**Hand-over after the customer visit: expanding UV curing core for sewer liners**

The customer is a start-up that will rent relining sets to small contractors. They need first units on site this season and expect changes after the first jobs. Volume is 30 a year. It is a premium tool: a spoiled liner costs far more than a better part.

A winch pulls the core through a resin-soaked, air-inflated liner. It must centre itself, hold the lamps near the wall and cure as it goes.

- Sewers: round DN 700 to DN 1200, and the 600/900 mm egg section.
- Entry: a 625 mm manhole. Closed up, under 2 m long. Mass under 50 kg.
- Lamps: their cabinet feeds eight 1000 W lamps near 410 nm (48 mm glass, two-pin base), with 5 kV ignition. Insulation to IEC 60664-1. In round pipes the glass stays within 160 mm of the wall, evenly along its length. Crews change lamps by hand, without tools.
- The liner is soft: no more than 1500 N of spreading force in all. A sagging liner must not touch a lamp.
- Full opening within 90 seconds. If power fails it holds its size, and can be closed by hand once someone reaches it.
- Cable: their 21 mm hybrid cable, 2 kN pull, up to 20 degrees off line. It also brings 48 V and RS-485. A rope hauls the core in from the far end.
- The operator needs a view ahead and behind, plus wall temperature, air temperature and pressure.
- Surroundings: wet resin and its vapour, UV, air at 80 °C and 0.5 bar above atmosphere.

Our shop is a general precision engineering firm with turning, milling, welding and assembly. Suppliers cover castings, mouldings, printed parts, sheet work, springs, forgings, finishing and electronics.

---

## What the sewer asks

I budget 38 kg, so the weight is 373 N. Centred on wheels at 45 degrees, it puts 373 / cos 45 = 527 N of radial load on the lower wheels. In the egg, lower wheels about 300 mm above the invert meet a flank of 900 mm radius. Its normal rises by only sin⁻¹(300/900), so flanks alone would carry the core with 373 × 3 = 1120 N and wedge it. Something must stand on the invert.

## Choosing the layout

| Question | Options | Decision |
|---|---|---|
| Spreading | Eight sprung legs: 187 N each at DN 700 and none at DN 1200 is 0.75 N/mm. The core sags 373 / (8 × 0.5 × 0.75) = 124 mm | Loses |
| | A drive per corner: three more motors, screws and nuts add 3 × 2.26 = 6.8 kg | Loses |
| | One screw and slide moving all legs | Chosen |
| Lamp mounting | On the legs: at DN 1200 they lean 50 degrees, so one end of a 194 mm glass stands 150 mm further out | Loses |
| | On couplers that stay parallel to the pipe | Chosen |
| Egg section | Lower legs on the flanks: wedges, as above | Loses |
| | A separate keel leg | Chosen |
| Body | One 200 × 3 mm tube: 4.9 kg before slotting | Loses |
| | Four 40 × 40 × 2 tubes: 3.2 kg, with open diagonals for the legs | Chosen |

## Eight legs from one slide

Rear and front legs stand on each diagonal, pivoted 850 mm apart and joined by a coupler into a parallelogram. A strut drives each rear leg. The slide's 96 mm stroke turns the legs from 16 to 60 degrees. With the feet out, the axles lie 613 mm from the leg pivots, and the wheel circle runs from about 590 to 1300 mm.

Coupler length matters. Folded, 1 mm of error moves the front wheel circle by 2 × 590 / 73 = 16 mm. A weldment may be 3 mm out, so both pin holes are reamed after welding, in one jig.

## Thrust, screw and pins

Folded is the worst case: thrust / radial force = 613 / (136 × (tan 15.8 + tan 15.2)) = 8.1. Lifting the core takes 527 × 8.1 = 4.3 kN, or an estimated 5.6 kN with friction.

- The 60 W gearmotor gives 15.4 N m at 26 rpm. On a Tr16 × 4 screw at 35 % efficiency that is 2π × 15.4 × 0.35 / 0.004 = 8470 N, rated as 8.4 kN. The current limit allows 11.2 kN.
- At 35 % the screw cannot be driven backwards, so there is no brake.
- Its 11.5 mm core over 230 mm buckles at about 32 kN. Two 7201 bearings take the thrust.
- If only the two lower struts work, each carries 11.2 / 2 / cos 15 = 5.8 kN. An 8 mm pin then bends at about 490 MPa. Tempered 420 stainless, yielding at 600 MPa, holds; soft stainless would not.
- The carriage slides on eight nylon shoes between the frame tubes, so the screw carries no side load.

The egg's flank pushes a lower front leg sideways with an estimated 340 N. At the first pocket that gives 340 × 592 / 1214 = 166 MPa against 240. Front legs therefore have 14 mm pockets and a 9 mm web, where rear legs have 18 mm and 3 mm.

## The keel's two jobs

Swung down, with 8 degrees of rake, the keel reaches 510 mm below the axis, with three further steps of 55 mm along its leg. Folded, the centre of gravity is estimated only about 12 mm ahead of the rear axles, so the cable could tip the tail. In round pipes the keel therefore swings back 62 degrees and is a tail wheel for the folded core; once the legs spread, it hangs clear of the wall.

## Lamps near the wall

Each lamp head sits on a telescopic rail with seven steps of 21 mm. From glass to wall is about 122 to 128 mm at DN 700 with rails in, and 137 to 140 mm at DN 1200 with rails out. One plunger frees a head from its studs; the lamp then pulls out through its wire stay. Tips of neighbouring lamps are 10 mm apart. A sprung wire hoop keeps the liner off the glass.

## Cable, leads and wet places

A hollow ball tilts 23 degrees each way, and the wires pass through it. A cone wedges the cable's strength braid, so the contacts carry no pull. Sixteen lamp contacts on a 14.6 mm radius lie 4.1 mm apart. Fixed leads use the frame tubes as ducts to sockets near the leg pivots; plug-in leads run on, with loops for rail travel. Each lead's braid is its earth.

The motor has its own sealed tube. Where O-rings pass screw holes, the bore is 0.6 mm wider per side and closes on a ramp behind them. The board, three infrared sensors and front camera share a sealed head; the rear camera sits beside the cable.

## Making thirty a year

Thirty a year, with changes expected, will not repay moulds or dies.

| Pieces | Material | Process and what it asks |
|---|---|---|
| Frame, coupler and lamp-arm tubes | 6063-T6 | Sawn stock sections; holes drilled square to the faces |
| Shields, guide plates, keel cheeks | 5052-H32 | Laser; two bends on each shield |
| Hubs, bulkheads, legs, struts, forks | 6061-T6 | Milled; pockets open to the sides |
| Motor tube, lamp holders, sensor head, camera housings | 6061-T6 | Turned; cross holes drilled in jigs |
| Leg spigots, axles | 7075-T6 | Turned; a 16 mm leg spigot sees 206 MPa from the 340 N |
| Pivot pins | 420, tempered | Turned |
| Extension and keel tubes | 304 | Sawn cold-drawn tube, with no inner weld bead |
| Ball neck, gland | 303 | Turned |
| Guards, lamp stays | 301 spring wire | Each bent from one wire |
| Wheels, shoes | PA6 | Turned or milled from cast nylon |

Bought parts include the gearmotor, screw set, bearings, dry bushes, rails, plungers, lamps, sockets, contact inserts, sensors and seals.

## Building and servicing it

The drive is built on its bulkhead, then laid with both hubs on the bottom tube. Legs are pinned on and the other tubes close the frame. The struts, already on the carriage, are pinned to the legs. Couplers, extensions, ball joint with plug, and sensor head follow, then shields, keel and lamps. In the plug, the contacts are wired once nothing turns any more. Leg pins come out after a clip, and lamp leads unplug one by one.

## Check against the brief

The hand key needs access from below, which a long small sewer does not give. Before release it must become a right-angle key on a long shaft, turned from the core's tail; the model that follows does not have it yet, and its way past keel and lower legs has to be worked out, and tried in a DN 700 pipe.

| Target | Verdict |
|---|---|
| DN 700 to DN 1200 | Met: 590 to 1300 mm |
| 600/900 egg | Fits on paper; to be tested |
| 625 mm manhole | Met: 590 mm, keel off and lamps in |
| Under 2 m | Met: 1.75 m, or 1.80 m with the keel back |
| Under 50 kg | Met on the 38 kg budget; a piece-by-piece sum gives 43 kg, which raises the lifting thrust from 5.6 to about 6.3 kN, still under 8.4. Lifting the nose in a 600/900 egg rises from 7.4 to 7.4 × 43 / 38 = 8.4 kN, which leaves no margin to the rated thrust: before release weight must come off, or a stronger gearmotor and coupling go in |
| Glass within 160 mm, evenly | Met: about 147 mm at most, at the crown, as the core rests some 7 mm low; parallel to the wall |
| Eight 1000 W lamps | Met: eight holders, each on two 13 A contacts that carry 8 A |
| Hand lamp change | Met with the legs part spread; folded, the next lamp's tip leaves 10 mm of the 19 mm that a head needs to leave its studs |
| Liner kept off the lamps | To be tested |
| 1500 N spreading force | Not shown: the controller is to stop at 1200 N, but the current limit alone would allow 11.2 / 2.55 = 4.4 kN at DN 1200. A limit that follows the legs' angle must be worked out, then tested |
| 90 seconds | Met: 96 / 1.74 = 55 s |
| Holds and closes without power | Holding met: self-locking. Closing met only where the key can be reached from below, with 24 turns of a hexagon key; missed in a long small sewer |
| Cable 20 degrees off line | Met: 23 |
| 21 mm cable, 48 V, RS-485 | Cable met: the gland fits it. The control board is to make 24 V for the motor and carry a bus driver; its circuit is still to be drawn and tested |
| 2 kN pull, rope hauling | To be tested |
| IEC 60664-1, 5 kV | 4.1 mm spacing; to be tested |
| Views, temperatures, pressure | Devices are in the model: two cameras, three infrared sensors, air probe, pressure sensor. All but the rear camera need the control board's circuit. Both cameras also need video cores in the customer's cable, and the rear one a 24 V feed; the brief names neither, so the customer must be asked |
| 80 °C, 0.5 bar, resin | To be tested |
| Premium cost | Not costed |
| First units this season | Not shown: suppliers' lead times must be asked, first for contact inserts, rails and control board |

Trade-offs, some still open:

- The keel tube is good for 400 N along the pipe (400 × 400 / 950 = about 170 MPa), far under the cable's 2 kN. The winch must stop at a snag: 2 kN would mean 2000 × 400 / 950 = 840 MPa and a bent keel. I have yet to ask the customer whether it can; if not, the keel needs a release that lets it swing forward when the cable pulls, and back when the rope does.
- In eggs the upper wheels may stand off the crown, and the invert lies about 300 mm from the nearest glass with rails in. Cure speed must follow that, and is still to be worked out from the customer's resin data.
- For large pipes the rails are set out by hand after the manhole.
- The core is rigid, so each shaft base must be checked for room to turn it in. The customer's shaft sizes are not in yet; with them the turn must be drawn before release.

design.py (build123d, millimetres) builds the pieces and their assembly, and ends with product, the parts list, where each made piece names the folder of its shop programs. Its other words: bodies: what moves as one, the first standing still; joins: how the copies of a body hold; joints: a tree, each at 0 in the pose drawn; stops: copies that meet at the end of a range; loops: pins that close a linkage; couples: gears, screws, belts and cables; rolls: how it runs on the floor; cables: drawn only; order: each copy with the way it comes from, and how far; show: about six seconds of the product at work; stands: false if it is held, hung or bolted down; along: threaded on before the wire is fixed; yearly: how many are made in a year; spec: the ratings, loads, sizes and flows of such a product; drives: what moves each axis; tools: tool points with their payload; unit: two parts of one bought reducer or screw. Part 1 of 4:

FILE: design.py
"""Expanding UV curing core for sewer liners: eight legs, eight lamps and a keel for egg-shaped pipes.

y runs forward along the body. A leg station stands on each diagonal; in its frame x is tangential and z radial.
"""
import math
from collections import defaultdict
from typing import NamedTuple

from build123d import *


X, Y, Z = (1, 0, 0), (0, 1, 0), (0, 0, 1)
NX, NY, NZ = (-1, 0, 0), (0, -1, 0), (0, 0, -1)
BASE = (Align.CENTER, Align.CENTER, Align.MIN)
PITCH = {3: 0.5, 4: 0.7, 5: 0.8, 6: 1.0, 8: 1.25}
CLEAR = {3: 3.4, 4: 4.5, 5: 5.5, 6: 6.6, 8: 8.5}
LEAD_IN, RELIEF = 0.5, 0.3
SEAL_STEP = 0.6  # a bore is so much wider, a side, where an O-ring passes cross holes

# Frame
FRAME_L, TUBE, TUBE_WALL, TUBE_R = 974, 40, 2, 64
TUBE_OUT, TUBE_MID = TUBE_R + TUBE, TUBE_R + TUBE / 2
HUB_T, HUB_FLAT, HUB_FLOOR, HUB_POCKET, HUB_PILOT, HUB_SCREW_AT = 26, 42, 9, 72, 48, 15
FLANGE_PCD, FLANGE_D, FLANGE_PHASE = 66, 82, 45
EARTH_AT, EARTH_TURN = (9, 47), -35
HUB_DOWEL, HUB_DOWEL_L, HUB_DOWEL_X = 8, 12, 12  # two in each tube's end take the spreading force
SHIELD_T, SHIELD_FACE, SHIELD_BEND, SHIELD_OVER = 1.21, 76, 1.5, 7
RIVET_D, RIVET_HEAD_T = 7, 0.5
SHIELD_R = TUBE_OUT + RIVET_HEAD_T
SHIELD_SCREWS = [43 + 148 * k for k in range(7)]
SHIELD_SEAM = 8  # half the gap between two shields
REAR_SLOT = [(15.5, -SHIELD_OVER - 1), (15.5, 228, 2), (26, 228, 4), (26, 268, 4), (18, 268, 2), (18, 373, 4)]
FRONT_SLOT = [(15.5, 882, 4), (15.5, FRAME_L + SHIELD_OVER + 1)]
KEEL_SLOT = [(27, -SHIELD_OVER - 1), (27, 178, 4)]
PROBE_AT, PRESSURE_Y = (-28, 13), 14
DUCT_D, DUCT_Y, SWITCH_DUCT_Y = 16, (75, 885), 325
OUTLET_D, REAR_OUTLET_Y, FRONT_OUTLET_Y, FRONT_OUTLET_Z = 16, 130, 815, -6  # M12 S-coded outlets for the lamp leads
ELBOW_H, ELBOW_L = 25.5, 26  # where the lead leaves its angled plug
LUG_T, LUG_W, LUG_EYE, LUG_EYE_Y, LUG_END, LUG_ROUND = 9.53, 34, 20, -19, 32, 2

# Linkage
SPREAD = 32  # degrees between leg and body as drawn
PIVOT_Y, PIVOT_R, SPAN = 62, 88, 850
STRUT_AT, COUPLER_AT, AXLE_AT = 136, 269, 613
STRUT_L = 325
STRUT_R = 40
PIN_D, PIN_HEAD, PIN_HEAD_T, PIN_L, PIN_GROOVE = 8, 13, 4, 45, 6
BUSH_D, BUSH_L, BUSH_FLANGE, BUSH_FLANGE_T = 10, 8, 15, 1
ROOT_D, ROOT_HEAD, ROOT_GROOVE, ROOT_BUSH = 10, 15, 8, (12, 12, 18)  # a leg's own pivot, which takes its side load; the bush's size, length and flange
FORK_W, FORK_GAP = 42, 27.2
BRACKET_SEAT, BRACKET_FOOT, BRACKET_R, BRACKET_EYE, BRACKET_SCREWS = 2, 12, (35, 60), 10, (7.5, 52)
LEG, LEG_L, LEG_POCKET, LEG_WEB = 25, 372, 18, 3
LEG_POCKETS = [(14, STRUT_AT - 14), (STRUT_AT + 14, COUPLER_AT - 14), (COUPLER_AT + 14, 314)]
FRONT_POCKETS = [(LEG_POCKETS[0][0], LEG_POCKETS[1][1]), LEG_POCKETS[2]]
FRONT_POCKET, FRONT_WEB = 14, 9
SOCKET_D, SOCKET_L, CROSS_BOLT, LOCK_AT = 16, 50, 42, 20  # the last two from the leg's end
STRUT_H, STRUT_SLOT, STRUT_FORK, STRUT_POCKET = 20, 56, (64, 78), 14
FORK_H, COUPLER, COUPLER_WALL, FORK_TAIL = 20.8, 20, 2, 12
REAR_FORK, FRONT_FORK = (132, 146), (88, 102)  # slot depth, length
EXT, EXT_WALL, EXT_CORNER, EXT_L, EXT_HOLE, EXT_PITCH = 25, 1.5, 2.5, 147, 12, 55  # cold-drawn, with no weld bead inside
BUTTON_AT, COLLAR, COLLAR_WALL, COLLAR_L, COLLAR_OIL, COLLAR_OIL_AT = 502, 30, 4, 10, 2, 8
COLLAR_BORE, COLLAR_CORNER = 22.2, 1.7  # milled after welding
SPIGOT_SQUARE, SPIGOT_L, SPIGOT_DOWEL, SPIGOT_CORNER, SPIGOT_ROOT = 21.7, 28, 7, 1.5, 0.6
FOOT_START, FOOT_END, FOOT_BORE, FOOT_CHAMFER = LEG_L + SPIGOT_L + EXT_PITCH, 590, 10, 1
HEAD_R, HEAD_W, HEAD_NECK, HEAD_TAIL, HEAD_PIN_AT, HEAD_OIL = 11, 14, 12, 18, 8, 2.5
AXLE_D, AXLE_L, AXLE_BUSH = 12, 110, 14
SPRING_PIN, SPRING_PIN_L, WHEEL_PIN_AT = 3, 20, 13
WHEEL_D, KEEL_WHEEL_D, WHEEL_HUB, WHEEL_START, WHEEL_BLEND = 65, 116, 22, 8.4, 3
KEEL_Y, KEEL_R, KEEL_RAKE, KEEL_ARM_L, KEEL_AXLE = 103, 120, 8, 96, 335
KEEL_CHEEK_T, KEEL_BOLTS, KEEL_STEPS = 6.35, (45, 150), (0, 26)
KEEL_TRAIL, HEEL_R = 62, 7  # swung back by this angle, the keel is a tail wheel
KEEL_SPACER_D, ARM_SPACER_D = 12, 8  # sleeves that keep screws from crushing a tube
KEEL_ARM_T, KEEL_FLANGE, KEEL_EXT_END, KEEL_BUTTON, KEEL_HOLES = 30, 4, 208, 25, 4  # tube's end and first hole from the arm's end
KEEL_SOCKET_D, KEEL_FOOT_START = 22, 6
PLUNGER_D, PLUNGER_L, PLUNGER_PIN, PLUNGER_STROKE = 10, 28, 5, 4
BUTTON_SLEEVE, BUTTON_L, BUTTON_STROKE = 14, 18, 3.8

# Lamp unit, measured from the coupler's pin: x tangential, y along the coupler, z radial
# The rear forks set their units further out: folded, a rear rail passes the shields by 5.9, and a front rail the next leg by 5.1.
UNIT_OUT = {"rear": 9, "front": 0}
ARM_Y, ARM_T, ARM_H, ARM_WALL, ARM_END, ARM_SCREW_X, STUB_END = 26, 15, 25, 2, 141, 40, 54
LAMP_X, LAMP_Z = 112, -21
CARRIER_X, CARRIER_TOP, CARRIER_SCREWS, EAR_Z = 95, 54, (27, 43), 30
RAIL_W, RAIL_L, RAIL_T, RAIL_BASE, RAIL_PITCH, RAIL_STEPS, RAIL_LOCK_Z = 27, 225, 22, 9, 21, 7, 43
RAIL_Y, RAIL_SEAT, RAIL_SUNK = ARM_Y + ARM_T, RAIL_W + 0.15, 3
RAIL_LOCK_Y, HEAD_Y = RAIL_Y + 15.5, RAIL_Y + RAIL_T
STUD_D, GUIDE_STUD_D, STUD_L, STUD_Z, STUD_GROOVE, STUD_SLOT = 8, 10, 19, (8, 41), 12, (1.2, 1.5)  # unlike, so the head goes on one way only
GUIDE_STUD_L, GUIDE_SLOT = 10, (GUIDE_STUD_D + 0.05, GUIDE_STUD_D + 1.5)  # the guide stud only clocks the head, in a slot
MOUNT_W, MOUNT_FOOT, MOUNT_Z, MOUNT_TOP = 24, 24, (-3, 31), 50
CLAMP_Y, CLAMP_T, CLAMP_D, CLAMP_W, CLAMP_EAR, CLAMP_SLIT, CLAMP_SCREWS = 132, 16, 69, 38, (16, 47), 1.5, (36, 45)
HOLDER_FLANGE = 76
HOLDER_Y, HOLDER_D, HOLDER_L, HOLDER_FLOOR, HOLDER_SCREWS, HOLDER_LEAD = 92, 60, 90, 5, 15, 17
HOOP_WIRE, HOOP_W, HOOP_Z, HOOP_BEND = 4, 25, 31, 8
HOOP_SIDE = [(CLAMP_Y + 3, HOOP_Z), (215, HOOP_Z), (252, 48), (385, 48), (420, 34)]
STAY_WIRE, STAY_R, STAY_RING, STAY_Y, STAY_BEND = 3, 32.5, 26, 396, 6
LAMP_D, LAMP_BASE, LAMP_TIP = 48, (151, 226), SPAN / 2 - 5  # tips of neighbouring lamps pass 10 apart
LAMP_FOOT, LAMP_SUNK, LAMP_SEAL_T, HOLDER_BORE = (22, 38, 3), 10, 3, 56  # section of the lamp's base, and its depth in the socket
LAMP_SEAL_GROOVE, VENT = (59, 2.5), (6, 0.75)  # the groove's diameter and width; the vent's thread
LEAD_D, LEAD_GLAND_L, TIES = 4.5, 15, (65, 222)

# Spreading drive
SLIDE_OPEN, SLIDE_SHUT = 410.24, 506.48  # y of the struts' inner pins on the two hard stops
SCREW_D, SCREW_LEAD, JOURNAL, END_JOURNAL = 16, 4, 12, 10
NUT_D, NUT_L, NUT_FLANGE, NUT_FLANGE_T, NUT_PCD = 28, 32, 48, 12, 38
CROSS_T, CROSS_R, CROSS_SLOT_R = 22, 51, 27.5
GUIDE_T, GUIDE_ARM, GUIDE_R, SLEEVE_L, SLEEVE_NOSE = 4.76, 46, 58, 88, 13
COVER_D, COVER_BORE, COVER_L, COVER_SUNK = 24, 21, 109, 5  # fixed tubes round the screw; sleeve and hood pass over them with 1 a side, shut by felt
SLEEVE_BORE, SLEEVE_WAIST, SLEEVE_FLANGE_T, HOOD_D, HOOD_L, HOOD_SOCKET = 26, 32, 12, 31, 106, 5
WIPER_T, WIPER_L = 1.2, 5
SHOE = (38, 14, 54.5, TUBE_R - 0.15)  # width, length, inner and outer radius; it bears on the tube's face towards the axis
DRIVE_Y, DRIVE_T, END_Y, END_T = 676, 36, 288, 14  # front faces; the motor lies in front, which keeps the folded core's weight between its axles
SPOKE, SPOKE_SCREW, SWITCH_R, SWITCH_Y = 30, 9, 48, 380
SWITCH_L, SWITCH_THREAD, SWITCH_GAP = 70, 16, 1.5  # gap on the hard stop; the switch trips at 3, and is set by its thread
THRUST = (JOURNAL, 32, 10)  # 7201 angular-contact bearing
FLOAT, FLOAT_PLAY = (END_JOURNAL, 26, 8), 0.5  # 6000 ball bearing; the journal slides so far each way in it
SEAL = (SCREW_D, 24, 7)
CAP_D, CAP_T, CAP_PCD, CAP_CORNER, CAP_ANGLES = 52, 6, 41, 2.8, range(30, 360, 60)
LANTERN_D, LANTERN_NECK, LANTERN_L, LANTERN_WALL, LANTERN_PCD, CAN_WALL, CAN_SCREW_AT = 72, 58, 70, 8, 62, 2, 8
GEAR_D, GEAR_L, GEAR_PILOT, GEAR_PCD, MOTOR_L, ENCODER_L = 52, 65, 32, 40, 88, 14
GEAR_Y, COUPLING_AT, COUPLING_L, COUPLING_HUB, COUPLING_SET = DRIVE_Y + LANTERN_L, 9, 50, 19, 41
CRANK_FLATS, CRANK_L = 8, 12  # hexagons of the screw's free end and of the key that folds the legs by hand
CRANK_BOX, CRANK_FOOT, CRANK_SCREW_X, CRANK_SLEEVE, CRANK_AT = (32, 36, 38), 4, 21, 14, 22  # the mitre gearbox between them
CRANK_Y, CRANK_WAY, CRANK_MOUTH = END_Y - END_T - CRANK_AT, 10.5, 12.5  # the key's way in, through bottom shield and tube
LID_Y, LID_T, LID_RIM, LID_FLOOR, LID_BORE, LID_SCREW_AT = 933, 20, 3, 6, 46, 7.5

# Ball joint and plug, measured backward from the rear hub
BALL_D, BALL_BACK, SEAT_T, RING_T, RING_CHAMFER, BALL_TILT = 52, 15, 14, 11, 3.5, 23  # the star nut meets the ring just beyond this tilt
KEY_AT, KEY_TIP, KEY_SLOT, KEY_SLOT_END, BALL_TURN = 4, 23.5, 9, 8.5, 5.5  # a dowel keeps the ball from winding the leads
NECK_D, NECK_END, NECK_BORE, NECK_THREAD, NECK_THREAD_END = 34, 38, 26, 48, 48
STAR_AT, STAR_L, STAR_ROUND, STAR_LOBES, STAR_SCOOP = 40, 30, 10, 6, (61, 30)
HOOK_D, HOOK_L, STAR_HOOK_AT = 5, 5, 7  # hole for a hook spanner, DIN 1810 B
# The plug finds its key 9.5 from home, the nut its thread at 8, the earth its sleeve at 7, and the pins their sockets at 5.
INSERT_D, INSERT_L, INSERT_SKIRT, PEG_D, PEG_R, PEG_L = 39, 14, 4, 4, 16.2, 3
MATE_AT, CONTACT_L, SCREEN_L, NOSE_SEAL_GAP = 58, 5, 7, 1.2
POTTING_AT, NECK_LEAD_R, NECK_LEAD_TURN, NECK_EARTH = 20, 9, 22, (45, 4.5)  # the leads in the neck; the earth's angle and radius
BARREL_D, BARREL_BORE, BARREL_END, NOSE_KEY, NOSE_KEY_AT = 46, 42.6, 83, 4, 75.5
NOSE_COLLAR_END, NOSE_SHANK, NOSE_SHOULDER, NOSE_THREAD, NOSE_END = 86.5, 38, 93, 36, 107
STAR_BOSS, STAR_END, STAR_BRAKE_AT = 54, 91, 88.5  # an O-ring on the boss keeps the nut from working loose
PLUG_AT, PLUG_CAP, PLUG_L, PLUG_D, PLUG_BORE, PLUG_WALL, PLUG_SCREW_R = 72, 20, 81, 82, 76, 22, 33.5
GLAND_X, GLAND_THREAD, GLAND_CAP_THREAD, CABLE_D = -17, 28, 32, 21
CAMERA_X, CAMERA_D, CAMERA_L, CAMERA_SPIGOT, CAMERA_LOCK, CAMERA_LOCK_ANGLE = 21, 35, 16, 30, 13, 30
CAMERA_MOUTH, CAMERA_RELIEF, CAMERA_RAMP = CAMERA_SPIGOT + 2 * SEAL_STEP, 15.8, 30  # the seat is wider as far as the set screws lie
WINDOW_D, WINDOW_T, LIGHT_RING = 32, 3, (17, 28.3, 3)
LED_BOARD, LED_AT, LED_R, LED_LEAD = (14, 28, 1.6), 3, 11, 10.3

# Sensor head, measured forward from the front hub
HEAD_L, HEAD_D, HEAD_BORE, HEAD_FLOOR, HEAD_PILOT_L = 97, 84, 74, 10, 3
HEAD_WAIST, HEAD_WAIST_L = 79, 58
HEAD_TURN = 22  # the infrared sensors look between legs and lamps at every spread
PYRO_AT, PYRO_L, PYRO_R, PYRO_FLAT, PYRO_ANGLES = 73, 28, 22, 1.5, (0, 90, 270)
HEAD_CAP_L, HEAD_CAP_SPIGOT, HEAD_CAP_RIM, HEAD_CAP_SEAL, HEAD_CAP_SCREW, HEAD_CAP_STEP, HEAD_BOSS = 38, 17, 3, 3, 12, 8.5, 50
ENTRY_THREAD, ENTRY_L, ENTRY_R = 32, 32, 8.5  # the gland stands inside the head, under the board
POST_L, POST_R, BOARD_D, BOARD_BORE, BOARD_T = 35, 30, 70, 24, 1.6


def sin(angle):
    return math.sin(math.radians(angle))


def cos(angle):
    return math.cos(math.radians(angle))


def tan(angle):
    return math.tan(math.radians(angle))


def polar(r, angle, z=0):
    return (r * cos(angle), r * sin(angle), z)


AXIS_Z = KEEL_R + KEEL_AXLE * cos(KEEL_RAKE) + KEEL_WHEEL_D / 2
STRUT_ANGLE = math.degrees(math.asin((PIVOT_R + STRUT_AT * sin(SPREAD) - STRUT_R) / STRUT_L))
SLIDE_Y = PIVOT_Y + STRUT_AT * cos(SPREAD) + STRUT_L * cos(STRUT_ANGLE)
PIN_Y, PIN_R = PIVOT_Y + COUPLER_AT * cos(SPREAD), PIVOT_R + COUPLER_AT * sin(SPREAD)
WING_R = (SHIELD_FACE / 2 + SHIELD_R + SHIELD_T) * cos(45)
PLUG_END = PLUG_AT + PLUG_CAP + PLUG_L
CAN_L = LID_Y - LID_RIM - DRIVE_Y


# ---------------------------------------------------------------- features

class Bore(NamedTuple):
    """A hole that starts at `at` and runs `along`; depth is that of its full diameter."""
    kind: str
    at: tuple
    along: tuple
    d: float
    depth: float
    blind: bool = False
    thread: float = 0
    pitch: float = 0
    head: tuple = ()
    both_ends: bool = False
    ramp: float = 0


def drilled(at, along, d, depth, blind=False, head=()):
    return Bore("drill", at, along, d, depth, blind, head=head)


def reamed(at, along, d, depth, blind=False, both_ends=False):
    return Bore("ream", at, along, d, depth, blind, both_ends=both_ends)


def bored(at, along, d, depth, blind=False, both_ends=False, ramp=0):
    """A seat; a blind one ends on a flat shoulder, and one for an O-ring begins with a ramp of that angle."""
    return Bore("bore", at, along, d, depth, blind, both_ends=both_ends, ramp=ramp)


def recess(at, along, d, depth, blind=True):
    return Bore("recess", at, along, d, depth, blind)


def tapped(at, along, d, thread, blind=True, pitch=0, depth=0):
    pitch = pitch or PITCH[d]
    return Bore("tap", at, along, d, depth or thread + 3 * pitch * blind, blind, thread, pitch)


def tap_drill(hole):
    return math.ceil(round(hole.d - hole.pitch, 2) * 10) / 10


def holes(bores):
    """Cuts the holes into the open part: threads at their major diameter, drilled blind ends with the drill's point, milled ones flat."""
    tools = []
    for h in bores:
        r = h.d / 2
        core = tap_drill(h) / 2 if h.thread and h.blind else r
        side = [(r + LEAD_IN, 0), (r, LEAD_IN)] if h.kind in ("ream", "bore") else [(r, 0)]
        if h.ramp:
            side = seal_ramp(r, 0, 1, h.ramp)
        if h.head:
            side = [(h.head[0] / 2, 0), (h.head[0] / 2, h.head[1]), (r, h.head[1])]
        if core < r:
            side += [(r, h.thread), (core, h.thread)]
        end = [(r, h.depth - LEAD_IN), (r + LEAD_IN, h.depth)] if h.both_ends else [(core, h.depth)]
        points = [(0, 0), *side, *end, (0, h.depth + 0.6 * core * (h.blind and h.kind not in ("bore", "recess") and h.d <= 24))]
        half = Face(Wire.make_polygon([(x, 0, z) for x, z in points]))
        tools.append(Solid.revolve(half, 360, Axis.Z).moved(Plane(h.at, z_dir=h.along).location))
    for tool in tools:
        add(tool, mode=Mode.SUBTRACT)


def outline(corners, mode=Mode.ADD):
    """A closed outline in the open sketch; a third number rounds that corner."""
    face = Face(Wire.make_polygon([c[:2] for c in corners]))
    for x, y, *radius in corners:
        if radius:
            face = face.fillet_2d(radius[0], [v for v in face.vertices() if math.dist((v.X, v.Y), (x, y)) < 1e-6])
    add(face, mode=mode)


def both_sides(half):
    """An outline that is symmetric about x = 0, from its right half."""
    return [*half, *[(-x, *rest) for x, *rest in reversed(half)]]


def four_arms(arm):
    """An outline of four like arms, from the corners of the upper one, counter-clockwise."""
    return [(x * cos(a) - y * sin(a), x * sin(a) + y * cos(a), *r) for a in (0, 90, 180, 270) for x, y, *r in arm]


def block(x, y, z, mode=Mode.ADD):
    with Locations((x[0], y[0], z[0])):
        Box(x[1] - x[0], y[1] - y[0], z[1] - z[0], align=Align.MIN, mode=mode)


def rod(d, z0, z1, at=(0, 0), mode=Mode.ADD):
    with Locations((*at, z0)):
        Cylinder(d / 2, z1 - z0, align=BASE, mode=mode)


def turned(profile, bores=()):
    """A piece turned about z from its (radius, z) corners, then drilled."""
    with BuildPart() as piece:
        with BuildSketch(Plane.XZ):
            outline(profile)
        revolve(axis=Axis.Z)
        holes(bores)
    return piece.part


def ring(bore, outside, length, z=0):
    return turned([(bore / 2, z), (outside / 2, z), (outside / 2, z + length), (bore / 2, z + length)])


def box_tube(w, h, wall, length, corner, bores=()):
    """Square or oblong tube along y, w wide and h high."""
    with BuildPart() as tube:
        with BuildSketch(Plane.XZ):
            RectangleRounded(w, h, corner)
            if corner > wall:
                RectangleRounded(w - 2 * wall, h - 2 * wall, corner - wall, mode=Mode.SUBTRACT)
            else:
                Rectangle(w - 2 * wall, h - 2 * wall, mode=Mode.SUBTRACT)
        extrude(amount=-length)
        holes(bores)
    return tube.part


def seal_groove(r, z, cord):
    """Corners of an O-ring groove in a shaft of radius r, centred on z, in rising order."""
    half, root = {1.5: 1.0, 2: 1.325}[cord], r - 0.75 * cord
    return [(r, z - half), (root, z - half), (root, z + half), (r, z + half)]


def seal_ramp(r, z, inward, angle=20):
    """Corners of the ramp on which a bore closes to its sealing radius r; it begins at z, behind the cross holes."""
    return [(r + SEAL_STEP, z), (r, z + inward * SEAL_STEP / tan(angle))]


# ---------------------------------------------------------------- frame

HUB_Y = (HUB_SCREW_AT, FRAME_L - HUB_SCREW_AT)
SPOKE_SCREWS = [(s * SPOKE_SCREW, y) for y in (DRIVE_Y - DRIVE_T / 2, END_Y - END_T / 2) for s in (-1, 1)]
SWITCH_SCREWS = [(s * SPOKE_SCREW, SWITCH_Y + END_T / 2) for s in (-1, 1)]


def screw_holes(places):
    """A hole in the tube's inner wall, and in its outer wall the way in for screw and key."""
    return [h for x, y in places for h in (drilled((x, y, TUBE / 2), NZ, 12, TUBE_WALL), drilled((x, y, -TUBE / 2), Z, CLEAR[6], TUBE_WALL))]


def duct(y):
    return drilled((0, y, -TUBE / 2), Z, DUCT_D, TUBE_WALL)


TUBE_HOLES = [
    *[drilled((0, y, TUBE / 2), NZ, RIVET_D, TUBE_WALL) for y in SHIELD_SCREWS],
    *screw_holes([(0, y) for y in HUB_Y] + SPOKE_SCREWS),
    *[drilled((s * HUB_DOWEL_X, y, -TUBE / 2), Z, HUB_DOWEL, TUBE_WALL) for y in HUB_Y for s in (-1, 1)],
    drilled((0, REAR_OUTLET_Y, -TUBE / 2), Z, OUTLET_D, TUBE_WALL), drilled((TUBE / 2, FRONT_OUTLET_Y, FRONT_OUTLET_Z), NX, OUTLET_D, TUBE_WALL),
    *[duct(y) for y in DUCT_Y]]
BOTTOM_TUBE_HOLES = [*TUBE_HOLES[1:-1], *[drilled((TUBE / 2, y, 0), NX, KEEL_SPACER_D + 0.2, TUBE) for y in KEEL_BOLTS],
                     *[drilled((0, CRANK_Y, s * TUBE / 2), (0, 0, -s), CRANK_WAY, TUBE_WALL) for s in (-1, 1)]]  # they guide the hand key
SENSOR_TUBE_HOLES = TUBE_HOLES + [drilled((TUBE / 2, PRESSURE_Y, 2), NX, 8.2, TUBE_WALL), duct(SWITCH_DUCT_Y), *screw_holes(SWITCH_SCREWS)]


def make_frame_tube():
    return box_tube(TUBE, TUBE, TUBE_WALL, FRAME_L, 1, TUBE_HOLES)


def make_bottom_tube():
    return box_tube(TUBE, TUBE, TUBE_WALL, FRAME_L, 1, BOTTOM_TUBE_HOLES)


def make_sensor_tube():
    return box_tube(TUBE, TUBE, TUBE_WALL, FRAME_L, 1, SENSOR_TUBE_HOLES)


HUB_DOWELS = [reamed((x, y, HUB_SCREW_AT), polar(-1, a), HUB_DOWEL, HUB_DOWEL_L - TUBE_WALL, True) for s in (-1, 1)
              for (x, y), a in zip(four_arms([(s * HUB_DOWEL_X, TUBE_R)]), (90, 180, 270, 0))]
HUB_HOLES = [
    *HUB_DOWELS,
    recess((0, 0, HUB_T), NZ, HUB_POCKET, HUB_T - HUB_FLOOR),
    bored((0, 0, 0), Z, HUB_PILOT, HUB_FLOOR),
    *[tapped(polar(FLANGE_PCD / 2, 60 * k - FLANGE_PHASE, HUB_FLOOR), NZ, 4, HUB_FLOOR, False) for k in range(6)],
    *[tapped((x, y, HUB_T - BRACKET_SEAT), NZ, 6, 15) for s in (-1, 1)
      for x, y in four_arms([((BRACKET_SCREWS[1] + s * BRACKET_SCREWS[0]) * cos(45), (BRACKET_SCREWS[1] - s * BRACKET_SCREWS[0]) * cos(45))])],
    tapped((*EARTH_AT, HUB_T), NZ, 4, 9),
    *[tapped(polar(TUBE_R, a, HUB_SCREW_AT), polar(-1, a), 6, 15.5) for a in (0, 90, 180, 270)]]


def make_hub():
    """Octagonal end plate; its inner face has a seat for each leg bracket."""
    with BuildPart() as hub:
        with BuildSketch():
            outline(four_arms([(HUB_FLAT / 2, TUBE_R), (-HUB_FLAT / 2, TUBE_R)]))
        extrude(amount=HUB_T)
        with BuildSketch(Plane.XY.offset(HUB_T)):
            for angle in (45, 135):
                Rectangle(3 * TUBE_R, FORK_W + 0.1, rotation=angle)
        extrude(amount=-BRACKET_SEAT, mode=Mode.SUBTRACT)
        holes(HUB_HOLES)
    return hub.part


BRACKET_BACK = HUB_T - BRACKET_SEAT
BRACKET_HOLES = [reamed((FORK_W / 2, PIVOT_Y, PIVOT_R), NX, ROOT_D, FORK_W),
                 *[drilled((s * BRACKET_SCREWS[0], BRACKET_BACK + BRACKET_FOOT, BRACKET_SCREWS[1]), NY, CLEAR[6], BRACKET_FOOT) for s in (-1, 1)]]


def make_leg_bracket():
    """Clevis on the hub, drawn in the station's frame."""
    low, high = BRACKET_R
    with BuildPart() as bracket:
        with BuildSketch(Plane.YZ):
            outline([(BRACKET_BACK, low), (BRACKET_BACK + BRACKET_FOOT, low, 4), (PIVOT_Y + BRACKET_EYE, PIVOT_R - 12, 12),
                     (PIVOT_Y + BRACKET_EYE, PIVOT_R + BRACKET_EYE, 9), (PIVOT_Y - 8, PIVOT_R + BRACKET_EYE, 12), (BRACKET_BACK, high)])
        extrude(amount=FORK_W / 2, both=True)
        block((-FORK_GAP / 2, FORK_GAP / 2), (BRACKET_BACK + BRACKET_FOOT, 2 * PIVOT_Y), (0, 2 * PIVOT_R), Mode.SUBTRACT)
        holes(BRACKET_HOLES)
    return bracket.part


def shield(screws, extra=None):
    """Three-faced cover about the body's axis; its wings are cut back where legs and struts come out. Their free edges bear 85 N, and are no handles."""
    top, reach = SHIELD_R + SHIELD_T, SHIELD_FACE / 2
    inner = reach - SHIELD_T * tan(22.5)
    tips = [((r - SHIELD_SEAM) * cos(45), (r + SHIELD_SEAM) * cos(45)) for r in (WING_R, WING_R - SHIELD_T)]
    with BuildPart() as cover:
        with BuildSketch(Plane.XZ.offset(SHIELD_OVER)):
            outline(both_sides([(reach, top, SHIELD_BEND + SHIELD_T), *tips, (inner, SHIELD_R, SHIELD_BEND)]))
        extrude(amount=-FRAME_L - 2 * SHIELD_OVER)
        for s in (-1, 1):
            with BuildSketch(Plane((0, 0, 0), z_dir=(s, 0, 1), x_dir=(1, 0, -s)).offset(WING_R + 1)):
                outline(both_sides(REAR_SLOT))
                outline(both_sides(FRONT_SLOT))
            extrude(amount=-SHIELD_T - 2, mode=Mode.SUBTRACT)
        holes([drilled((0, y, top), NZ, CLEAR[5], SHIELD_T) for y in screws])
        if extra == "probe":
            holes([drilled((*PROBE_AT, top), NZ, CLEAR[8], SHIELD_T)])
        if extra == "keel":
            holes([drilled((0, CRANK_Y, top), NZ, CRANK_MOUTH, SHIELD_T)])  # for the hand key
            with BuildSketch(Plane.XY.offset(top)):
                outline(both_sides(KEEL_SLOT))
            extrude(amount=-SHIELD_T, mode=Mode.SUBTRACT)
    return cover.part


def make_side_shield():
    return shield(SHIELD_SCREWS)


def make_top_shield():
    return shield(SHIELD_SCREWS, "probe")


def make_bottom_shield():
    return shield(SHIELD_SCREWS[1:], "keel")


LUG_HOLES = [drilled((0, HUB_SCREW_AT, LUG_T), NZ, CLEAR[6], LUG_T)]


def make_eye_lug():
    """Eye in the end of a side tube, under the hub screw. The front pair takes the rope that hauls the core in."""
    with BuildPart() as lug:
        with BuildSketch():
            outline(both_sides([(LUG_W / 2, LUG_EYE_Y), (LUG_W / 2, LUG_END, 3)]))
            with Locations((0, LUG_EYE_Y)):
                Circle(LUG_W / 2)
                Circle(LUG_EYE / 2, mode=Mode.SUBTRACT)
        extrude(amount=LUG_T)
        fillet([e for face in lug.faces().filter_by(Plane.XY) for e in face.edges()], LUG_ROUND)
        holes(LUG_HOLES)
    return lug.part


# ---------------------------------------------------------------- spreading drive

def spoke_holes(thickness):
    return [tapped((x, y, thickness / 2), polar(-1, a), 6, 11.5) for s in (-1, 1)
            for (x, y), a in zip(four_arms([(s * SPOKE_SCREW, TUBE_R)]), (90, 180, 270, 0))]


THRUST_SEAT = 2 * THRUST[2]
DRIVE_HOLES = [bored((0, 0, 0), Z, THRUST[1], THRUST_SEAT, True), recess((0, 0, THRUST_SEAT), Z, 27, 2),
               bored((0, 0, THRUST_SEAT + 2), Z, SEAL[1], DRIVE_T - THRUST_SEAT - 2, both_ends=True), *spoke_holes(DRIVE_T),
               drilled((-SWITCH_R, 0, 0), Z, CLEAR[8], DRIVE_T - SWITCH_THREAD, True), tapped((-SWITCH_R, 0, DRIVE_T), NZ, 8, SWITCH_THREAD, False, 1),
               *[tapped(polar(CAP_PCD / 2, a), Z, 4, 9) for a in CAP_ANGLES],
               *[drilled(polar(LANTERN_PCD / 2, 90 * k, DRIVE_T), NZ, CLEAR[5], DRIVE_T, head=(9.5, 5.5)) for k in range(4)]]
END_HOLES = [bored((0, 0, END_T), NZ, FLOAT[1] - 0.02, FLOAT[2], True), bored((0, 0, END_T), NZ, COVER_D, END_T, both_ends=True), *spoke_holes(END_T),
             *[tapped((s * CRANK_SCREW_X, 0, END_T), NZ, 4, END_T, False) for s in (-1, 1)]]


def bulkhead(disc, thickness, bores):
    """A disc with a spoke to each frame tube."""
    with BuildPart() as plate:
        with BuildSketch() as star:
            Circle(disc / 2)
            Rectangle(2 * TUBE_R, SPOKE)
            Rectangle(SPOKE, 2 * TUBE_R)
            fillet([v for v in star.vertices() if abs(math.hypot(v.X, v.Y) - disc / 2) < 1e-3 and abs(min(abs(v.X), abs(v.Y)) - SPOKE / 2) < 1e-3], 6.5)
        extrude(amount=thickness)
        holes(bores)
    return plate.part


def make_drive_bulkhead():
    """Carries the thrust bearings, the lip seal and the motor."""
    return bulkhead(LANTERN_D, DRIVE_T, DRIVE_HOLES)


def make_end_bulkhead():
    """Carries the floating bearing, flush with its rear face, and the hand gearbox; it stops the carriage."""
    return bulkhead(56, END_T, END_HOLES)


SWITCH_BLOCK_HOLES = [tapped((-SWITCH_R, 0, END_T), NZ, 8, END_T, False, 1), *[h for h in spoke_holes(END_T) if h.along[0] > 0.5]]


def make_switch_block():
    """Holds the limit switch of the spread position under the left tube."""
    with BuildPart() as holder:
        block((-TUBE_R, 7 - SWITCH_R), (-SPOKE / 2, SPOKE / 2), (0, END_T))
        holes(SWITCH_BLOCK_HOLES)
    return holder.part


def make_screw_cover():
    """One stands in each bulkhead; with the carriage they shut the screw in with its grease."""
    return ring(COVER_BORE, COVER_D, COVER_L)


def make_screw_hood():
    """Bonded on the lead nut's end; it passes over the rear cover, and is the hard stop of the spread position."""
    r, socket, end = HOOD_D / 2, NUT_D / 2 + 0.05, HOOD_SOCKET + HOOD_L
    return turned([(socket + 0.3, 0), (r, 0), (r, end - LEAD_IN), (r - LEAD_IN, end), (SLEEVE_BORE / 2, end), (SLEEVE_BORE / 2, HOOD_SOCKET), (socket, HOOD_SOCKET), (socket, 0.3)])


CAP_SEAL_AT = CAP_CORNER * (1 - cos(45))  # of the cord's centre from each wall
CAP_HOLES = [drilled(polar(CAP_PCD / 2, a), Z, CLEAR[4], CAP_T) for a in CAP_ANGLES]


def make_bearing_cap():
    """Keeps the outer rings in; its rim is the lantern's pilot, and its bevel squeezes an O-ring against lantern and bulkhead."""
    r = CAP_D / 2 - 0.03
    return turned([(13.5, 0), (r - LEAD_IN, 0), (r, LEAD_IN), (r, CAP_T - CAP_CORNER), (r - CAP_CORNER, CAP_T), (13.5, CAP_T)], CAP_HOLES)


CAN_ANGLES, CAN_MOUTH_R = (30, 150, 270), LANTERN_D / 2 + SEAL_STEP
LANTERN_STEP, LANTERN_SEAL, LANTERN_SHOULDER, LANTERN_PILOT_L, LANTERN_BORE = LANTERN_L - 13, LANTERN_L - 24, LANTERN_L - 32, 3.5, 22
LANTERN_HOLES = [*[drilled(polar(GEAR_PCD / 2, 45 + 90 * k), Z, CLEAR[5], LANTERN_WALL) for k in range(4)],
                 *[tapped(polar(LANTERN_PCD / 2, 90 * k, LANTERN_L), NZ, 5, 12.5) for k in range(4)],
                 *[tapped(polar(CAN_MOUTH_R, a + 15, LANTERN_L - CAN_SCREW_AT), polar(-1, a + 15), 4, 5.8) for a in CAN_ANGLES]]


def make_lantern():
    """Joins gearbox and bulkhead round the coupling; every thread that opens to the wet is blind."""
    r, step, neck = LANTERN_D / 2 - 0.05, CAN_MOUTH_R - 0.05, LANTERN_NECK / 2
    return turned([(GEAR_PILOT / 2 + LEAD_IN, 0), (neck - 1, 0), (neck, 1), (neck, LANTERN_SHOULDER), (r - 1, LANTERN_SHOULDER), (r, LANTERN_SHOULDER + 2), *seal_groove(r, LANTERN_SEAL, 2),
                   (r, LANTERN_STEP), (step, LANTERN_STEP + 1), (step, LANTERN_L), (CAP_D / 2 + LEAD_IN, LANTERN_L), (CAP_D / 2, LANTERN_L - LEAD_IN), (CAP_D / 2, LANTERN_WALL),
                   (LANTERN_BORE / 2, LANTERN_WALL), (LANTERN_BORE / 2, LANTERN_PILOT_L), (GEAR_PILOT / 2, LANTERN_PILOT_L), (GEAR_PILOT / 2, LEAD_IN)], LANTERN_HOLES)


CAN_BORE, CAN_SEAT = LANTERN_D - 1, CAN_L - LANTERN_L + LANTERN_SHOULDER - 1
CAN_HOLES = [drilled(polar(LANTERN_D / 2 + CAN_WALL, a + turn, z), polar(-1, a + turn), CLEAR[4], CAN_WALL)
             for turn, z in ((0, LID_SCREW_AT - LID_RIM), (15, CAN_L - CAN_SCREW_AT)) for a in CAN_ANGLES]
LID_STEP, LID_SEAL = 11, LID_T - 4


def make_motor_tube():
    """Drawn tube, bored at both ends for the cap and the lantern; each O-ring passes the screw holes free, and is squeezed on a ramp behind them."""
    r, mouth = LANTERN_D / 2, CAN_MOUTH_R
    return turned([(mouth + RELIEF, 0), (r + CAN_WALL, 0), (r + CAN_WALL, CAN_L), (mouth + RELIEF, CAN_L), (mouth, CAN_L - 1), *seal_ramp(r, CAN_L - LANTERN_L + LANTERN_STEP, -1),
                   (r, CAN_SEAT), (CAN_BORE / 2, CAN_SEAT), (CAN_BORE / 2, LID_T), (r, LID_T), *reversed(seal_ramp(r, LID_STEP - LID_RIM, 1)), (mouth, 1)], CAN_HOLES)


LID_HOLES = [tapped((0, 0, 0), Z, 8, LID_FLOOR, False, 1), *[tapped(polar(CAN_MOUTH_R, a, LID_SCREW_AT), polar(-1, a), 4, 7.8) for a in CAN_ANGLES]]


def make_motor_cap():
    """Closes the motor tube, and carries the gland of the motor's lead."""
    r, step, rim = LANTERN_D / 2 - 0.05, CAN_MOUTH_R - 0.05, LANTERN_D / 2 + CAN_WALL
    return turned([(0, 0), (rim - LEAD_IN, 0), (rim, LEAD_IN), (rim, LID_RIM), (step, LID_RIM), (step, LID_STEP - 1), (r, LID_STEP), *seal_groove(r, LID_SEAL, 2), (r, LID_T - 1),
                   (r - LEAD_IN, LID_T), (LID_BORE / 2, LID_T), (LID_BORE / 2, LID_FLOOR), (0, LID_FLOOR)], LID_HOLES)


CROSS_HOLES = [bored((0, 0, CROSS_T / 2), NZ, NUT_D + 0.1, CROSS_T),
               *[tapped(polar(NUT_PCD / 2, 90 * k, CROSS_T / 2), NZ, 5, 12.5) for k in range(4)],
               *[reamed((x, y, 0), polar(-1, a), PIN_D, FORK_W) for (x, y), a in zip(four_arms([(FORK_W / 2, STRUT_R)]), (0, 90, 180, 270))]]


def make_crosshead():
    """Four clevises for the struts, round the nut."""
    side, gap = FORK_W / 2, FORK_GAP / 2
    with BuildPart() as cross:
        with BuildSketch():
            outline(four_arms([(side, side, 4.2), (side, CROSS_R), (gap, CROSS_R), (gap, CROSS_SLOT_R, 4.2), (-gap, CROSS_SLOT_R, 4.2), (-gap, CROSS_R), (-side, CROSS_R)]))
        extrude(amount=CROSS_T / 2, both=True)
        holes(CROSS_HOLES)
    return cross.part


GUIDE_HOLES = [drilled(polar(NUT_PCD / 2, 45 + 90 * k, GUIDE_T), NZ, CLEAR[5], GUIDE_T) for k in range(4)]


def make_guide_plate():
    """Each arm has a notch that holds a shoe."""
    arm, notch = GUIDE_ARM / 2, SHOE[0] / 2 + 0.1
    with BuildPart() as plate:
        with BuildSketch():
            outline(four_arms([(arm, arm, 6), (arm, GUIDE_R + 3.5, 1), (notch, GUIDE_R + 3.5), (notch, GUIDE_R), (-notch, GUIDE_R), (-notch, GUIDE_R + 3.5), (-arm, GUIDE_R + 3.5, 1)]))
            Circle(NUT_D / 2 + 0.15, mode=Mode.SUBTRACT)
            with PolarLocations(34, 4):
                Circle(8, mode=Mode.SUBTRACT)
        extrude(amount=GUIDE_T)
        holes(GUIDE_HOLES)
    return plate.part


def make_guide_shoe():
    """Sits astride the guide plate and slides on a frame tube; z points at the axis."""
    w, length, inner, outer = SHOE
    with BuildPart() as shoe:
        Box(w, length, outer - inner, align=BASE)
        block((-w, w), (0.04 - GUIDE_T / 2, GUIDE_T / 2 - 0.04), (outer - GUIDE_R, outer), Mode.SUBTRACT)
    return shoe.part


SLEEVE_HOLES = [drilled(polar(NUT_PCD / 2, 90 * k, z), along, CLEAR[5], SLEEVE_FLANGE_T) for z, along in ((0, Z), (SLEEVE_L, NZ)) for k in range(4)]


def make_carriage_sleeve():
    """Spool that holds the two guide plates so far apart that their shoes take all tilt; its nose is the hard stop of the folded position."""
    end, rim, waist, nose = SLEEVE_L + GUIDE_T + SLEEVE_NOSE, NUT_FLANGE / 2, SLEEVE_WAIST / 2, NUT_D / 2
    return turned([(SLEEVE_BORE / 2, 0), (rim, 0), (rim, SLEEVE_FLANGE_T), (waist, SLEEVE_FLANGE_T), (waist, SLEEVE_L - SLEEVE_FLANGE_T), (rim, SLEEVE_L - SLEEVE_FLANGE_T), (rim, SLEEVE_L),
                   (nose, SLEEVE_L), (nose, end - RELIEF), (nose - RELIEF, end), (SLEEVE_BORE / 2, end)], SLEEVE_HOLES)

# ---------------------------------------------------------------- legs

def socket_holes(end, w, d=SOCKET_D):
    return [reamed((0, end, 0), NY, d, SOCKET_L + 1, True), drilled((w / 2, end - CROSS_BOLT, 0), NX, CLEAR[6], w)]


LEG_PIVOTS = {"rear": (STRUT_AT, COUPLER_AT), "front": (COUPLER_AT,)}
LEG_HOLES = {end: [reamed((LEG / 2, 0, 0), NX, ROOT_BUSH[0], LEG, both_ends=True), *[reamed((LEG / 2, y, 0), NX, BUSH_D, LEG, both_ends=True) for y in pivots],
                   *socket_holes(LEG_L, LEG), tapped((LEG / 2, LEG_L - LOCK_AT, 0), NX, PLUNGER_D, 7, pitch=1, depth=9)] for end, pivots in LEG_PIVOTS.items()}


def side_pockets(spans, height, web):
    """Sketch for the pockets that leave an I-section."""
    with BuildSketch(Plane.YZ.offset(LEG / 2), Plane.YZ.offset(-web / 2)) as pockets:
        for y0, y1 in spans:
            with Locations(((y0 + y1) / 2, 0)):
                SlotOverall(y1 - y0, height)
    return pockets.sketch


def leg_bar(spans, height, web, bores):
    """Along y from its pivot; the plunger's side is +x."""
    with BuildPart() as leg:
        block((-LEG / 2, LEG / 2), (0, LEG_L), (-LEG / 2, LEG / 2))
        Cylinder(LEG / 2, LEG, rotation=(0, 90, 0))
        extrude(side_pockets(spans, height, web), amount=(LEG - web) / 2, dir=NX, mode=Mode.SUBTRACT)
        holes(bores)
    return leg.part


def make_leg():
    return leg_bar(LEG_POCKETS, LEG_POCKET, LEG_WEB, LEG_HOLES["rear"])


def make_front_leg():
    """It has no strut, and the flank of an egg-shaped pipe pushes it sideways, so its pockets are small."""
    return leg_bar(FRONT_POCKETS, FRONT_POCKET, FRONT_WEB, LEG_HOLES["front"])


STRUT_HOLES = [reamed((FORK_W / 2, 0, 0), NX, PIN_D, FORK_W), reamed((LEG / 2, STRUT_L, 0), NX, BUSH_D, LEG, both_ends=True)]
STRUT_POCKETS = [(STRUT_FORK[1] + 6, STRUT_L - 14)]


def make_strut():
    """Along y from the pin in the leg to the pin in the crosshead."""
    eye = STRUT_H / 2
    with BuildPart() as strut:
        with BuildSketch():
            outline(both_sides([(FORK_GAP / 2, STRUT_SLOT, 6.5), (FORK_GAP / 2, -eye), (FORK_W / 2, -eye), (FORK_W / 2, STRUT_FORK[0], 8),
                                (LEG / 2, STRUT_FORK[1], 8), (LEG / 2, STRUT_L + eye)]))
        extrude(amount=eye, both=True)
        with BuildSketch(Plane.YZ):
            with Locations((STRUT_L / 2, 0)):
                SlotCenterToCenter(STRUT_L, STRUT_H)
        extrude(amount=FORK_W, both=True, mode=Mode.INTERSECT)
        extrude(side_pockets(STRUT_POCKETS, STRUT_POCKET, LEG_WEB), amount=(LEG - LEG_WEB) / 2, dir=NX, mode=Mode.SUBTRACT)
        holes(STRUT_HOLES)
    return strut.part


FORK_TAIL_W = COUPLER - 2 * COUPLER_WALL - 0.2
STUB_Y = (ARM_Y + ARM_WALL + 0.1, ARM_Y + ARM_T - ARM_WALL - 0.1)
# A coupler's two pin holes are drilled and reamed after welding, SPAN apart in one jig, so that front and rear legs stay parallel.
FORK_HOLES = {end: [reamed((-FORK_W / 2, 0, 0), X, PIN_D, FORK_W), tapped((ARM_SCREW_X + out, STUB_Y[0], 0), Y, 6, STUB_Y[1] - STUB_Y[0], False)] for end, out in UNIT_OUT.items()}


def fork(slot, length, end):
    """End of a coupler: clevis for the leg, a stub for the lamp arm, and a tail in the coupler tube."""
    eye, side, tail, out = FORK_H / 2, FORK_W / 2, FORK_TAIL_W / 2, UNIT_OUT[end]
    with BuildPart() as piece:
        with BuildSketch():
            outline(both_sides([(FORK_GAP / 2, slot, 6.5), (FORK_GAP / 2, -eye), (side, -eye), (side, length - 9, 4), (COUPLER / 2 + 4, length)]))
            outline([(0.9 * side, ARM_Y), (side + out, ARM_Y), (side + out, RAIL_Y), (0.9 * side, RAIL_Y)])
            outline([(0.9 * side, STUB_Y[0]), (STUB_END + out, STUB_Y[0], 1), (STUB_END + out, STUB_Y[1], 1), (0.9 * side, STUB_Y[1])])
        extrude(amount=eye, both=True)
        with BuildSketch(Plane.YZ):
            with Locations((length, 0)):
                SlotCenterToCenter(2 * length, FORK_H)
        extrude(amount=STUB_END + out, both=True, mode=Mode.INTERSECT)
        block((-tail, tail), (length, length + FORK_TAIL), (-tail, tail))
        holes(FORK_HOLES[end])
    return piece.part


def make_rear_fork():
    return fork(*REAR_FORK, "rear")


def make_front_fork():
    return fork(*FRONT_FORK, "front")


COUPLER_L = SPAN - REAR_FORK[1] - FRONT_FORK[1]
COUPLER_HOLES = [drilled((0, COUPLER_L / 2, -COUPLER / 2), Z, 3, COUPLER_WALL)]  # vent for welding


def make_coupler_tube():
    return box_tube(COUPLER, COUPLER, COUPLER_WALL, COUPLER_L, 1, COUPLER_HOLES)


CLIP_AT = FORK_W + 0.1


def headed_pin(d, head_d, groove, width):
    """With a groove for a DIN 6799 clip."""
    r, head = d / 2 - 0.02, head_d / 2
    return turned([(0, -PIN_HEAD_T), (head - 1, -PIN_HEAD_T), (head, 1 - PIN_HEAD_T), (head, 0), (r, 0), (r, CLIP_AT), (groove / 2, CLIP_AT),
                   (groove / 2, CLIP_AT + width), (r, CLIP_AT + width), (r, PIN_L - LEAD_IN), (r - LEAD_IN, PIN_L), (0, PIN_L)])


def make_pivot_pin():
    return headed_pin(PIN_D, PIN_HEAD, PIN_GROOVE, 0.75)


def make_root_pin():
    return headed_pin(ROOT_D, ROOT_HEAD, ROOT_GROOVE, 1.05)


def button_holes(first, count):
    return [drilled((EXT / 2, first + k * EXT_PITCH, 0), NX, EXT_HOLE, EXT) for k in range(count)]


EXT_HOLES = [*button_holes(BUTTON_AT - LEG_L - EXT_PITCH, 2), drilled((0, SPIGOT_DOWEL, EXT / 2), NZ, 4, EXT)]
KEEL_EXT_HOLES = button_holes(KEEL_BUTTON - KEEL_FLANGE, KEEL_HOLES)


def make_extension_tube():
    return box_tube(EXT, EXT, EXT_WALL, EXT_L, EXT_CORNER, EXT_HOLES)


def make_keel_tube():
    return box_tube(EXT, EXT, EXT_WALL, KEEL_EXT_END - KEEL_FLANGE, EXT_CORNER, KEEL_EXT_HOLES)


COLLAR_HOLES = [drilled((COLLAR / 2, COLLAR_L / 2, s * COLLAR_OIL_AT), NX, COLLAR_OIL, COLLAR_WALL) for s in (-1, 1)]


def make_collar():
    """Welded rim that keeps the tube's mouth from spreading; two small holes let oil in to the foot."""
    with BuildPart() as collar:
        with BuildSketch(Plane.XZ):
            RectangleRounded(COLLAR, COLLAR, EXT_CORNER)
            RectangleRounded(COLLAR_BORE, COLLAR_BORE, COLLAR_CORNER, mode=Mode.SUBTRACT)
        extrude(amount=-COLLAR_L)
        holes(COLLAR_HOLES)
    return collar.part


SPIGOT_SLOT, SPIGOT_SLOT_END = 6.2, 3.5 - CROSS_BOLT
SPIGOT_HOLES = [drilled((SOCKET_D / 2, 0, -LOCK_AT), NX, PLUNGER_PIN + 0.2, SOCKET_D), reamed((0, SPIGOT_SQUARE / 2, SPIGOT_DOWEL), NY, 4, SPIGOT_SQUARE)]
KEEL_SPIGOT_HOLES = [drilled((KEEL_SOCKET_D / 2, 0, -LOCK_AT), NX, 5.2, KEEL_SOCKET_D)]


def spigot(d, square, corner, length, bores):
    """A round shank under a square head; its slot sits astride the cross bolt."""
    r = d / 2 - 0.03
    with BuildPart() as piece:
        with BuildSketch(Plane.XZ):
            outline([(0, -SOCKET_L + 1), (r - 1, -SOCKET_L + 1), (r, -SOCKET_L + 2), (r, 0, SPIGOT_ROOT), (r + 1, 0), (r + 1, 1), (0, 1)])
        revolve(axis=Axis.Z)
        with BuildSketch():
            RectangleRounded(square, square, corner)
        extrude(amount=length)
        block((-r, r), (-SPIGOT_SLOT / 2, SPIGOT_SLOT / 2), (-SOCKET_L, SPIGOT_SLOT_END), Mode.SUBTRACT)
        holes(bores)
    return piece.part


def make_spigot():
    """Pinned into the extension tube."""
    return spigot(SOCKET_D, SPIGOT_SQUARE, SPIGOT_CORNER, SPIGOT_L, SPIGOT_HOLES)


def make_keel_spigot():
    """Welded on the keel tube's end, which leaves the whole tube to the foot; it is as strong as that tube."""
    return spigot(KEEL_SOCKET_D, EXT, EXT_CORNER, KEEL_FLANGE, KEEL_SPIGOT_HOLES)


HEAD_REACH = AXLE_AT - FOOT_END
FOOT_L, KEEL_FOOT_L = FOOT_END - FOOT_START, KEEL_AXLE - KEEL_ARM_L - HEAD_REACH - KEEL_FOOT_START


def foot_holes(length, button):
    return [bored((SPIGOT_SQUARE / 2, button, 0), NX, BUTTON_SLEEVE, BUTTON_L, True), reamed((0, length, 0), NY, FOOT_BORE, HEAD_TAIL + 2, True),
            *[drilled((SPIGOT_SQUARE / 2, length - HEAD_PIN_AT, s * FOOT_BORE / 2), NX, SPRING_PIN, SPIGOT_SQUARE) for s in (-1, 1)]]


FOOT_HOLES = [*foot_holes(FOOT_L, BUTTON_AT - FOOT_START), drilled((0, 0, 0), Y, 16, BUTTON_AT - FOOT_START - 15, True)]
KEEL_FOOT_HOLES = foot_holes(KEEL_FOOT_L, KEEL_BUTTON - KEEL_FOOT_START)


def foot_bar(length, bores):
    """Slides in its tube, clear of the tube's corners, and carries the snap button and the axle head."""
    half = SPIGOT_SQUARE / 2
    with BuildPart() as foot:
        block((-half, half), (0, length), (-half, half))
        chamfer([e for face in foot.faces().filter_by(Plane.YZ) for e in face.edges()], FOOT_CHAMFER)
        holes(bores)
    return foot.part


def make_foot():
    return foot_bar(FOOT_L, FOOT_HOLES)


def make_keel_foot():
    """Its button lies at its top, and so reaches all four holes of the keel tube."""
    return foot_bar(KEEL_FOOT_L, KEEL_FOOT_HOLES)


HEAD_HOLES = [reamed((HEAD_W / 2, 0, 0), NX, AXLE_BUSH, HEAD_W, both_ends=True),
              *[drilled((FOOT_BORE / 2, s * FOOT_BORE / 2, -HEAD_REACH - HEAD_PIN_AT), NX, SPRING_PIN, FOOT_BORE) for s in (-1, 1)],
              drilled((0, -HEAD_R * cos(45), HEAD_R * sin(45)), (0, cos(45), -sin(45)), HEAD_OIL, HEAD_R - AXLE_BUSH / 2 + 0.5)]


def make_axle_head():
    """Eye for the wheels' axle, with an oil hole between its bushes; its tail is pressed into the foot, between two pins."""
    shoulder, r = -HEAD_REACH, FOOT_BORE / 2 + 0.01
    with BuildPart() as head:
        with BuildSketch(Plane.XZ):
            outline([(0, shoulder - HEAD_TAIL), (r - LEAD_IN, shoulder - HEAD_TAIL), (r, shoulder - HEAD_TAIL + 1), (r, shoulder), (HEAD_NECK / 2, shoulder), (HEAD_NECK / 2, 0), (0, 0)])
        revolve(axis=Axis.Z)
        Sphere(HEAD_R, rotation=(0, 0, 90))
        Box(HEAD_W, 4 * HEAD_R, 10 * HEAD_R, mode=Mode.INTERSECT)
        holes(HEAD_HOLES)
    return head.part


AXLE_HOLES = [drilled((AXLE_D / 2, 0, s * WHEEL_PIN_AT), NX, SPRING_PIN, AXLE_D) for s in (-1, 1)]


def make_axle():
    """Reaches past the crown of each wheel, which is pressed on and held by a cross pin."""
    r, end = AXLE_D / 2 - 0.03, AXLE_L / 2
    half = [(r, end - 1), (r - LEAD_IN, end), (0, end)]
    return turned([*[(x, -z) for x, z in reversed(half)], *half], AXLE_HOLES)


WHEEL_HOLES = [drilled((0, 0, WHEEL_START), Z, AXLE_D - 0.2, AXLE_L / 2 - WHEEL_START, True), drilled((WHEEL_HUB / 2, 0, WHEEL_PIN_AT), NX, SPRING_PIN, WHEEL_HUB)]


def make_wheel():
    """Barrel with round shoulders and a closed outer face."""
    r, hub = WHEEL_D / 2, WHEEL_HUB / 2
    return turned([(0, WHEEL_START), (hub, WHEEL_START), (hub, 19, WHEEL_BLEND), (r - 2, 19, 5), (r + 0.7, 43, 120), (r - 3.5, 75, 7), (0, 75)], WHEEL_HOLES)


def make_keel_wheel():
    r, hub = KEEL_WHEEL_D / 2, WHEEL_HUB / 2
    return turned([(0, WHEEL_START), (hub, WHEEL_START), (hub, 20, WHEEL_BLEND), (r - 2, 20, 7), (r + 0.7, 43, 120), (r - 3, 68, 8), (0, 68)], WHEEL_HOLES)


KEEL_STEP, KEEL_LOCK = KEEL_ARM_L - 13, KEEL_ARM_L - CROSS_BOLT
HEEL = polar(KEEL_LOCK, KEEL_TRAIL)[:2]
KEEL_ARM_HOLES = [drilled((TUBE / 2, 0, 0), NX, CLEAR[8], TUBE), *socket_holes(KEEL_ARM_L, TUBE, KEEL_SOCKET_D), drilled((TUBE / 2, KEEL_ARM_L - LOCK_AT, 0), NX, CLEAR[5], TUBE),
                  drilled((TUBE / 2, *HEEL), NX, CLEAR[6], TUBE)]


def make_keel_arm():
    """As wide as the frame tube between the cheeks, and square below them. For round pipes it is swung back, and its heel takes the lock bolt:
    the keel's wheels then carry the tail, and keep the lamp rails' plungers off the liner. The heel is"""
    half = KEEL_ARM_T / 2
    flank = math.degrees(math.acos((half - HEEL_R) / KEEL_LOCK))
    tangents = (((0, 0), half, KEEL_TRAIL - flank), (HEEL, HEEL_R, KEEL_TRAIL - flank), (HEEL, HEEL_R, KEEL_TRAIL + flank), ((0, 0), half, KEEL_TRAIL + flank))
    with BuildPart() as arm:
        with BuildSketch(Plane.YZ) as side:
            Rectangle(KEEL_ARM_L, KEEL_ARM_T, align=(Align.MIN, Align.CENTER))
            Circle(half)
            with Locations(HEEL):
                Circle(HEEL_R)
            outline([(x + r * cos(a), y + r * sin(a)) for (x, y), r, a in tangents])
            fillet([v for v in side.vertices() if abs(v.Y - half) < 1e-6 and half < v.X < KEEL_LOCK], 6.5)
        extrude(amount=TUBE / 2, both=True)
        for s in (-1, 1):
            block(sorted((s * half, s * TUBE)), (KEEL_STEP, KEEL_ARM_L), (-half, half), Mode.SUBTRACT)
        holes(KEEL_ARM_HOLES)
    return arm.part


def keel_hole(radius, swing):
    return (KEEL_Y + radius * sin(swing - KEEL_RAKE), -KEEL_R - radius * cos(swing - KEEL_RAKE))


def make_keel_cheek():
    """Quadrant on each side of the bottom tube; x is the body's y, and y its height. The spare hole rakes the keel forward."""
    with BuildPart() as cheek:
        with BuildSketch():
            outline([(34, -72, 4), (34, -114, 4), (80, -114, 8), (79, -186, 6), (126, -186, 30), (149, -166, 25), (164, -105, 20), (164, -72, 4)])
            with Locations(*[(y, -TUBE_MID) for y in KEEL_BOLTS], keel_hole(0, 0)):
                Circle(CLEAR[8] / 2, mode=Mode.SUBTRACT)
            with Locations(*[keel_hole(KEEL_LOCK, a) for a in KEEL_STEPS]):
                Circle(CLEAR[6] / 2, mode=Mode.SUBTRACT)
        extrude(amount=KEEL_CHEEK_T)
    return cheek.part


# ---------------------------------------------------------------- lamp units

ARM_L = ARM_END - FORK_W / 2 - 2
ARM_HOLES = [drilled((ARM_T / 2, ARM_SCREW_X - (ARM_END - ARM_L), 0), NX, CLEAR[6], ARM_WALL),
             *[drilled((s * ARM_T / 2, LAMP_X - (ARM_END - ARM_L), 0), (-s, 0, 0), d, ARM_WALL) for s, d in ((1, ARM_SPACER_D + 0.2), (-1, CLEAR[5]))]]


def make_lamp_arm():
    return box_tube(ARM_T, ARM_H, ARM_WALL, ARM_L, 0.5, ARM_HOLES)


EAR_X = LAMP_X + RAIL_W / 2 + 0.3
CARRIER_HOLES = [*[drilled((LAMP_X, ARM_Y, z), Y, CLEAR[5], ARM_T) for z in CARRIER_SCREWS],
                 tapped((ARM_END, RAIL_LOCK_Y, RAIL_LOCK_Z), NX, PLUNGER_D, ARM_END - EAR_X, False, 1)]
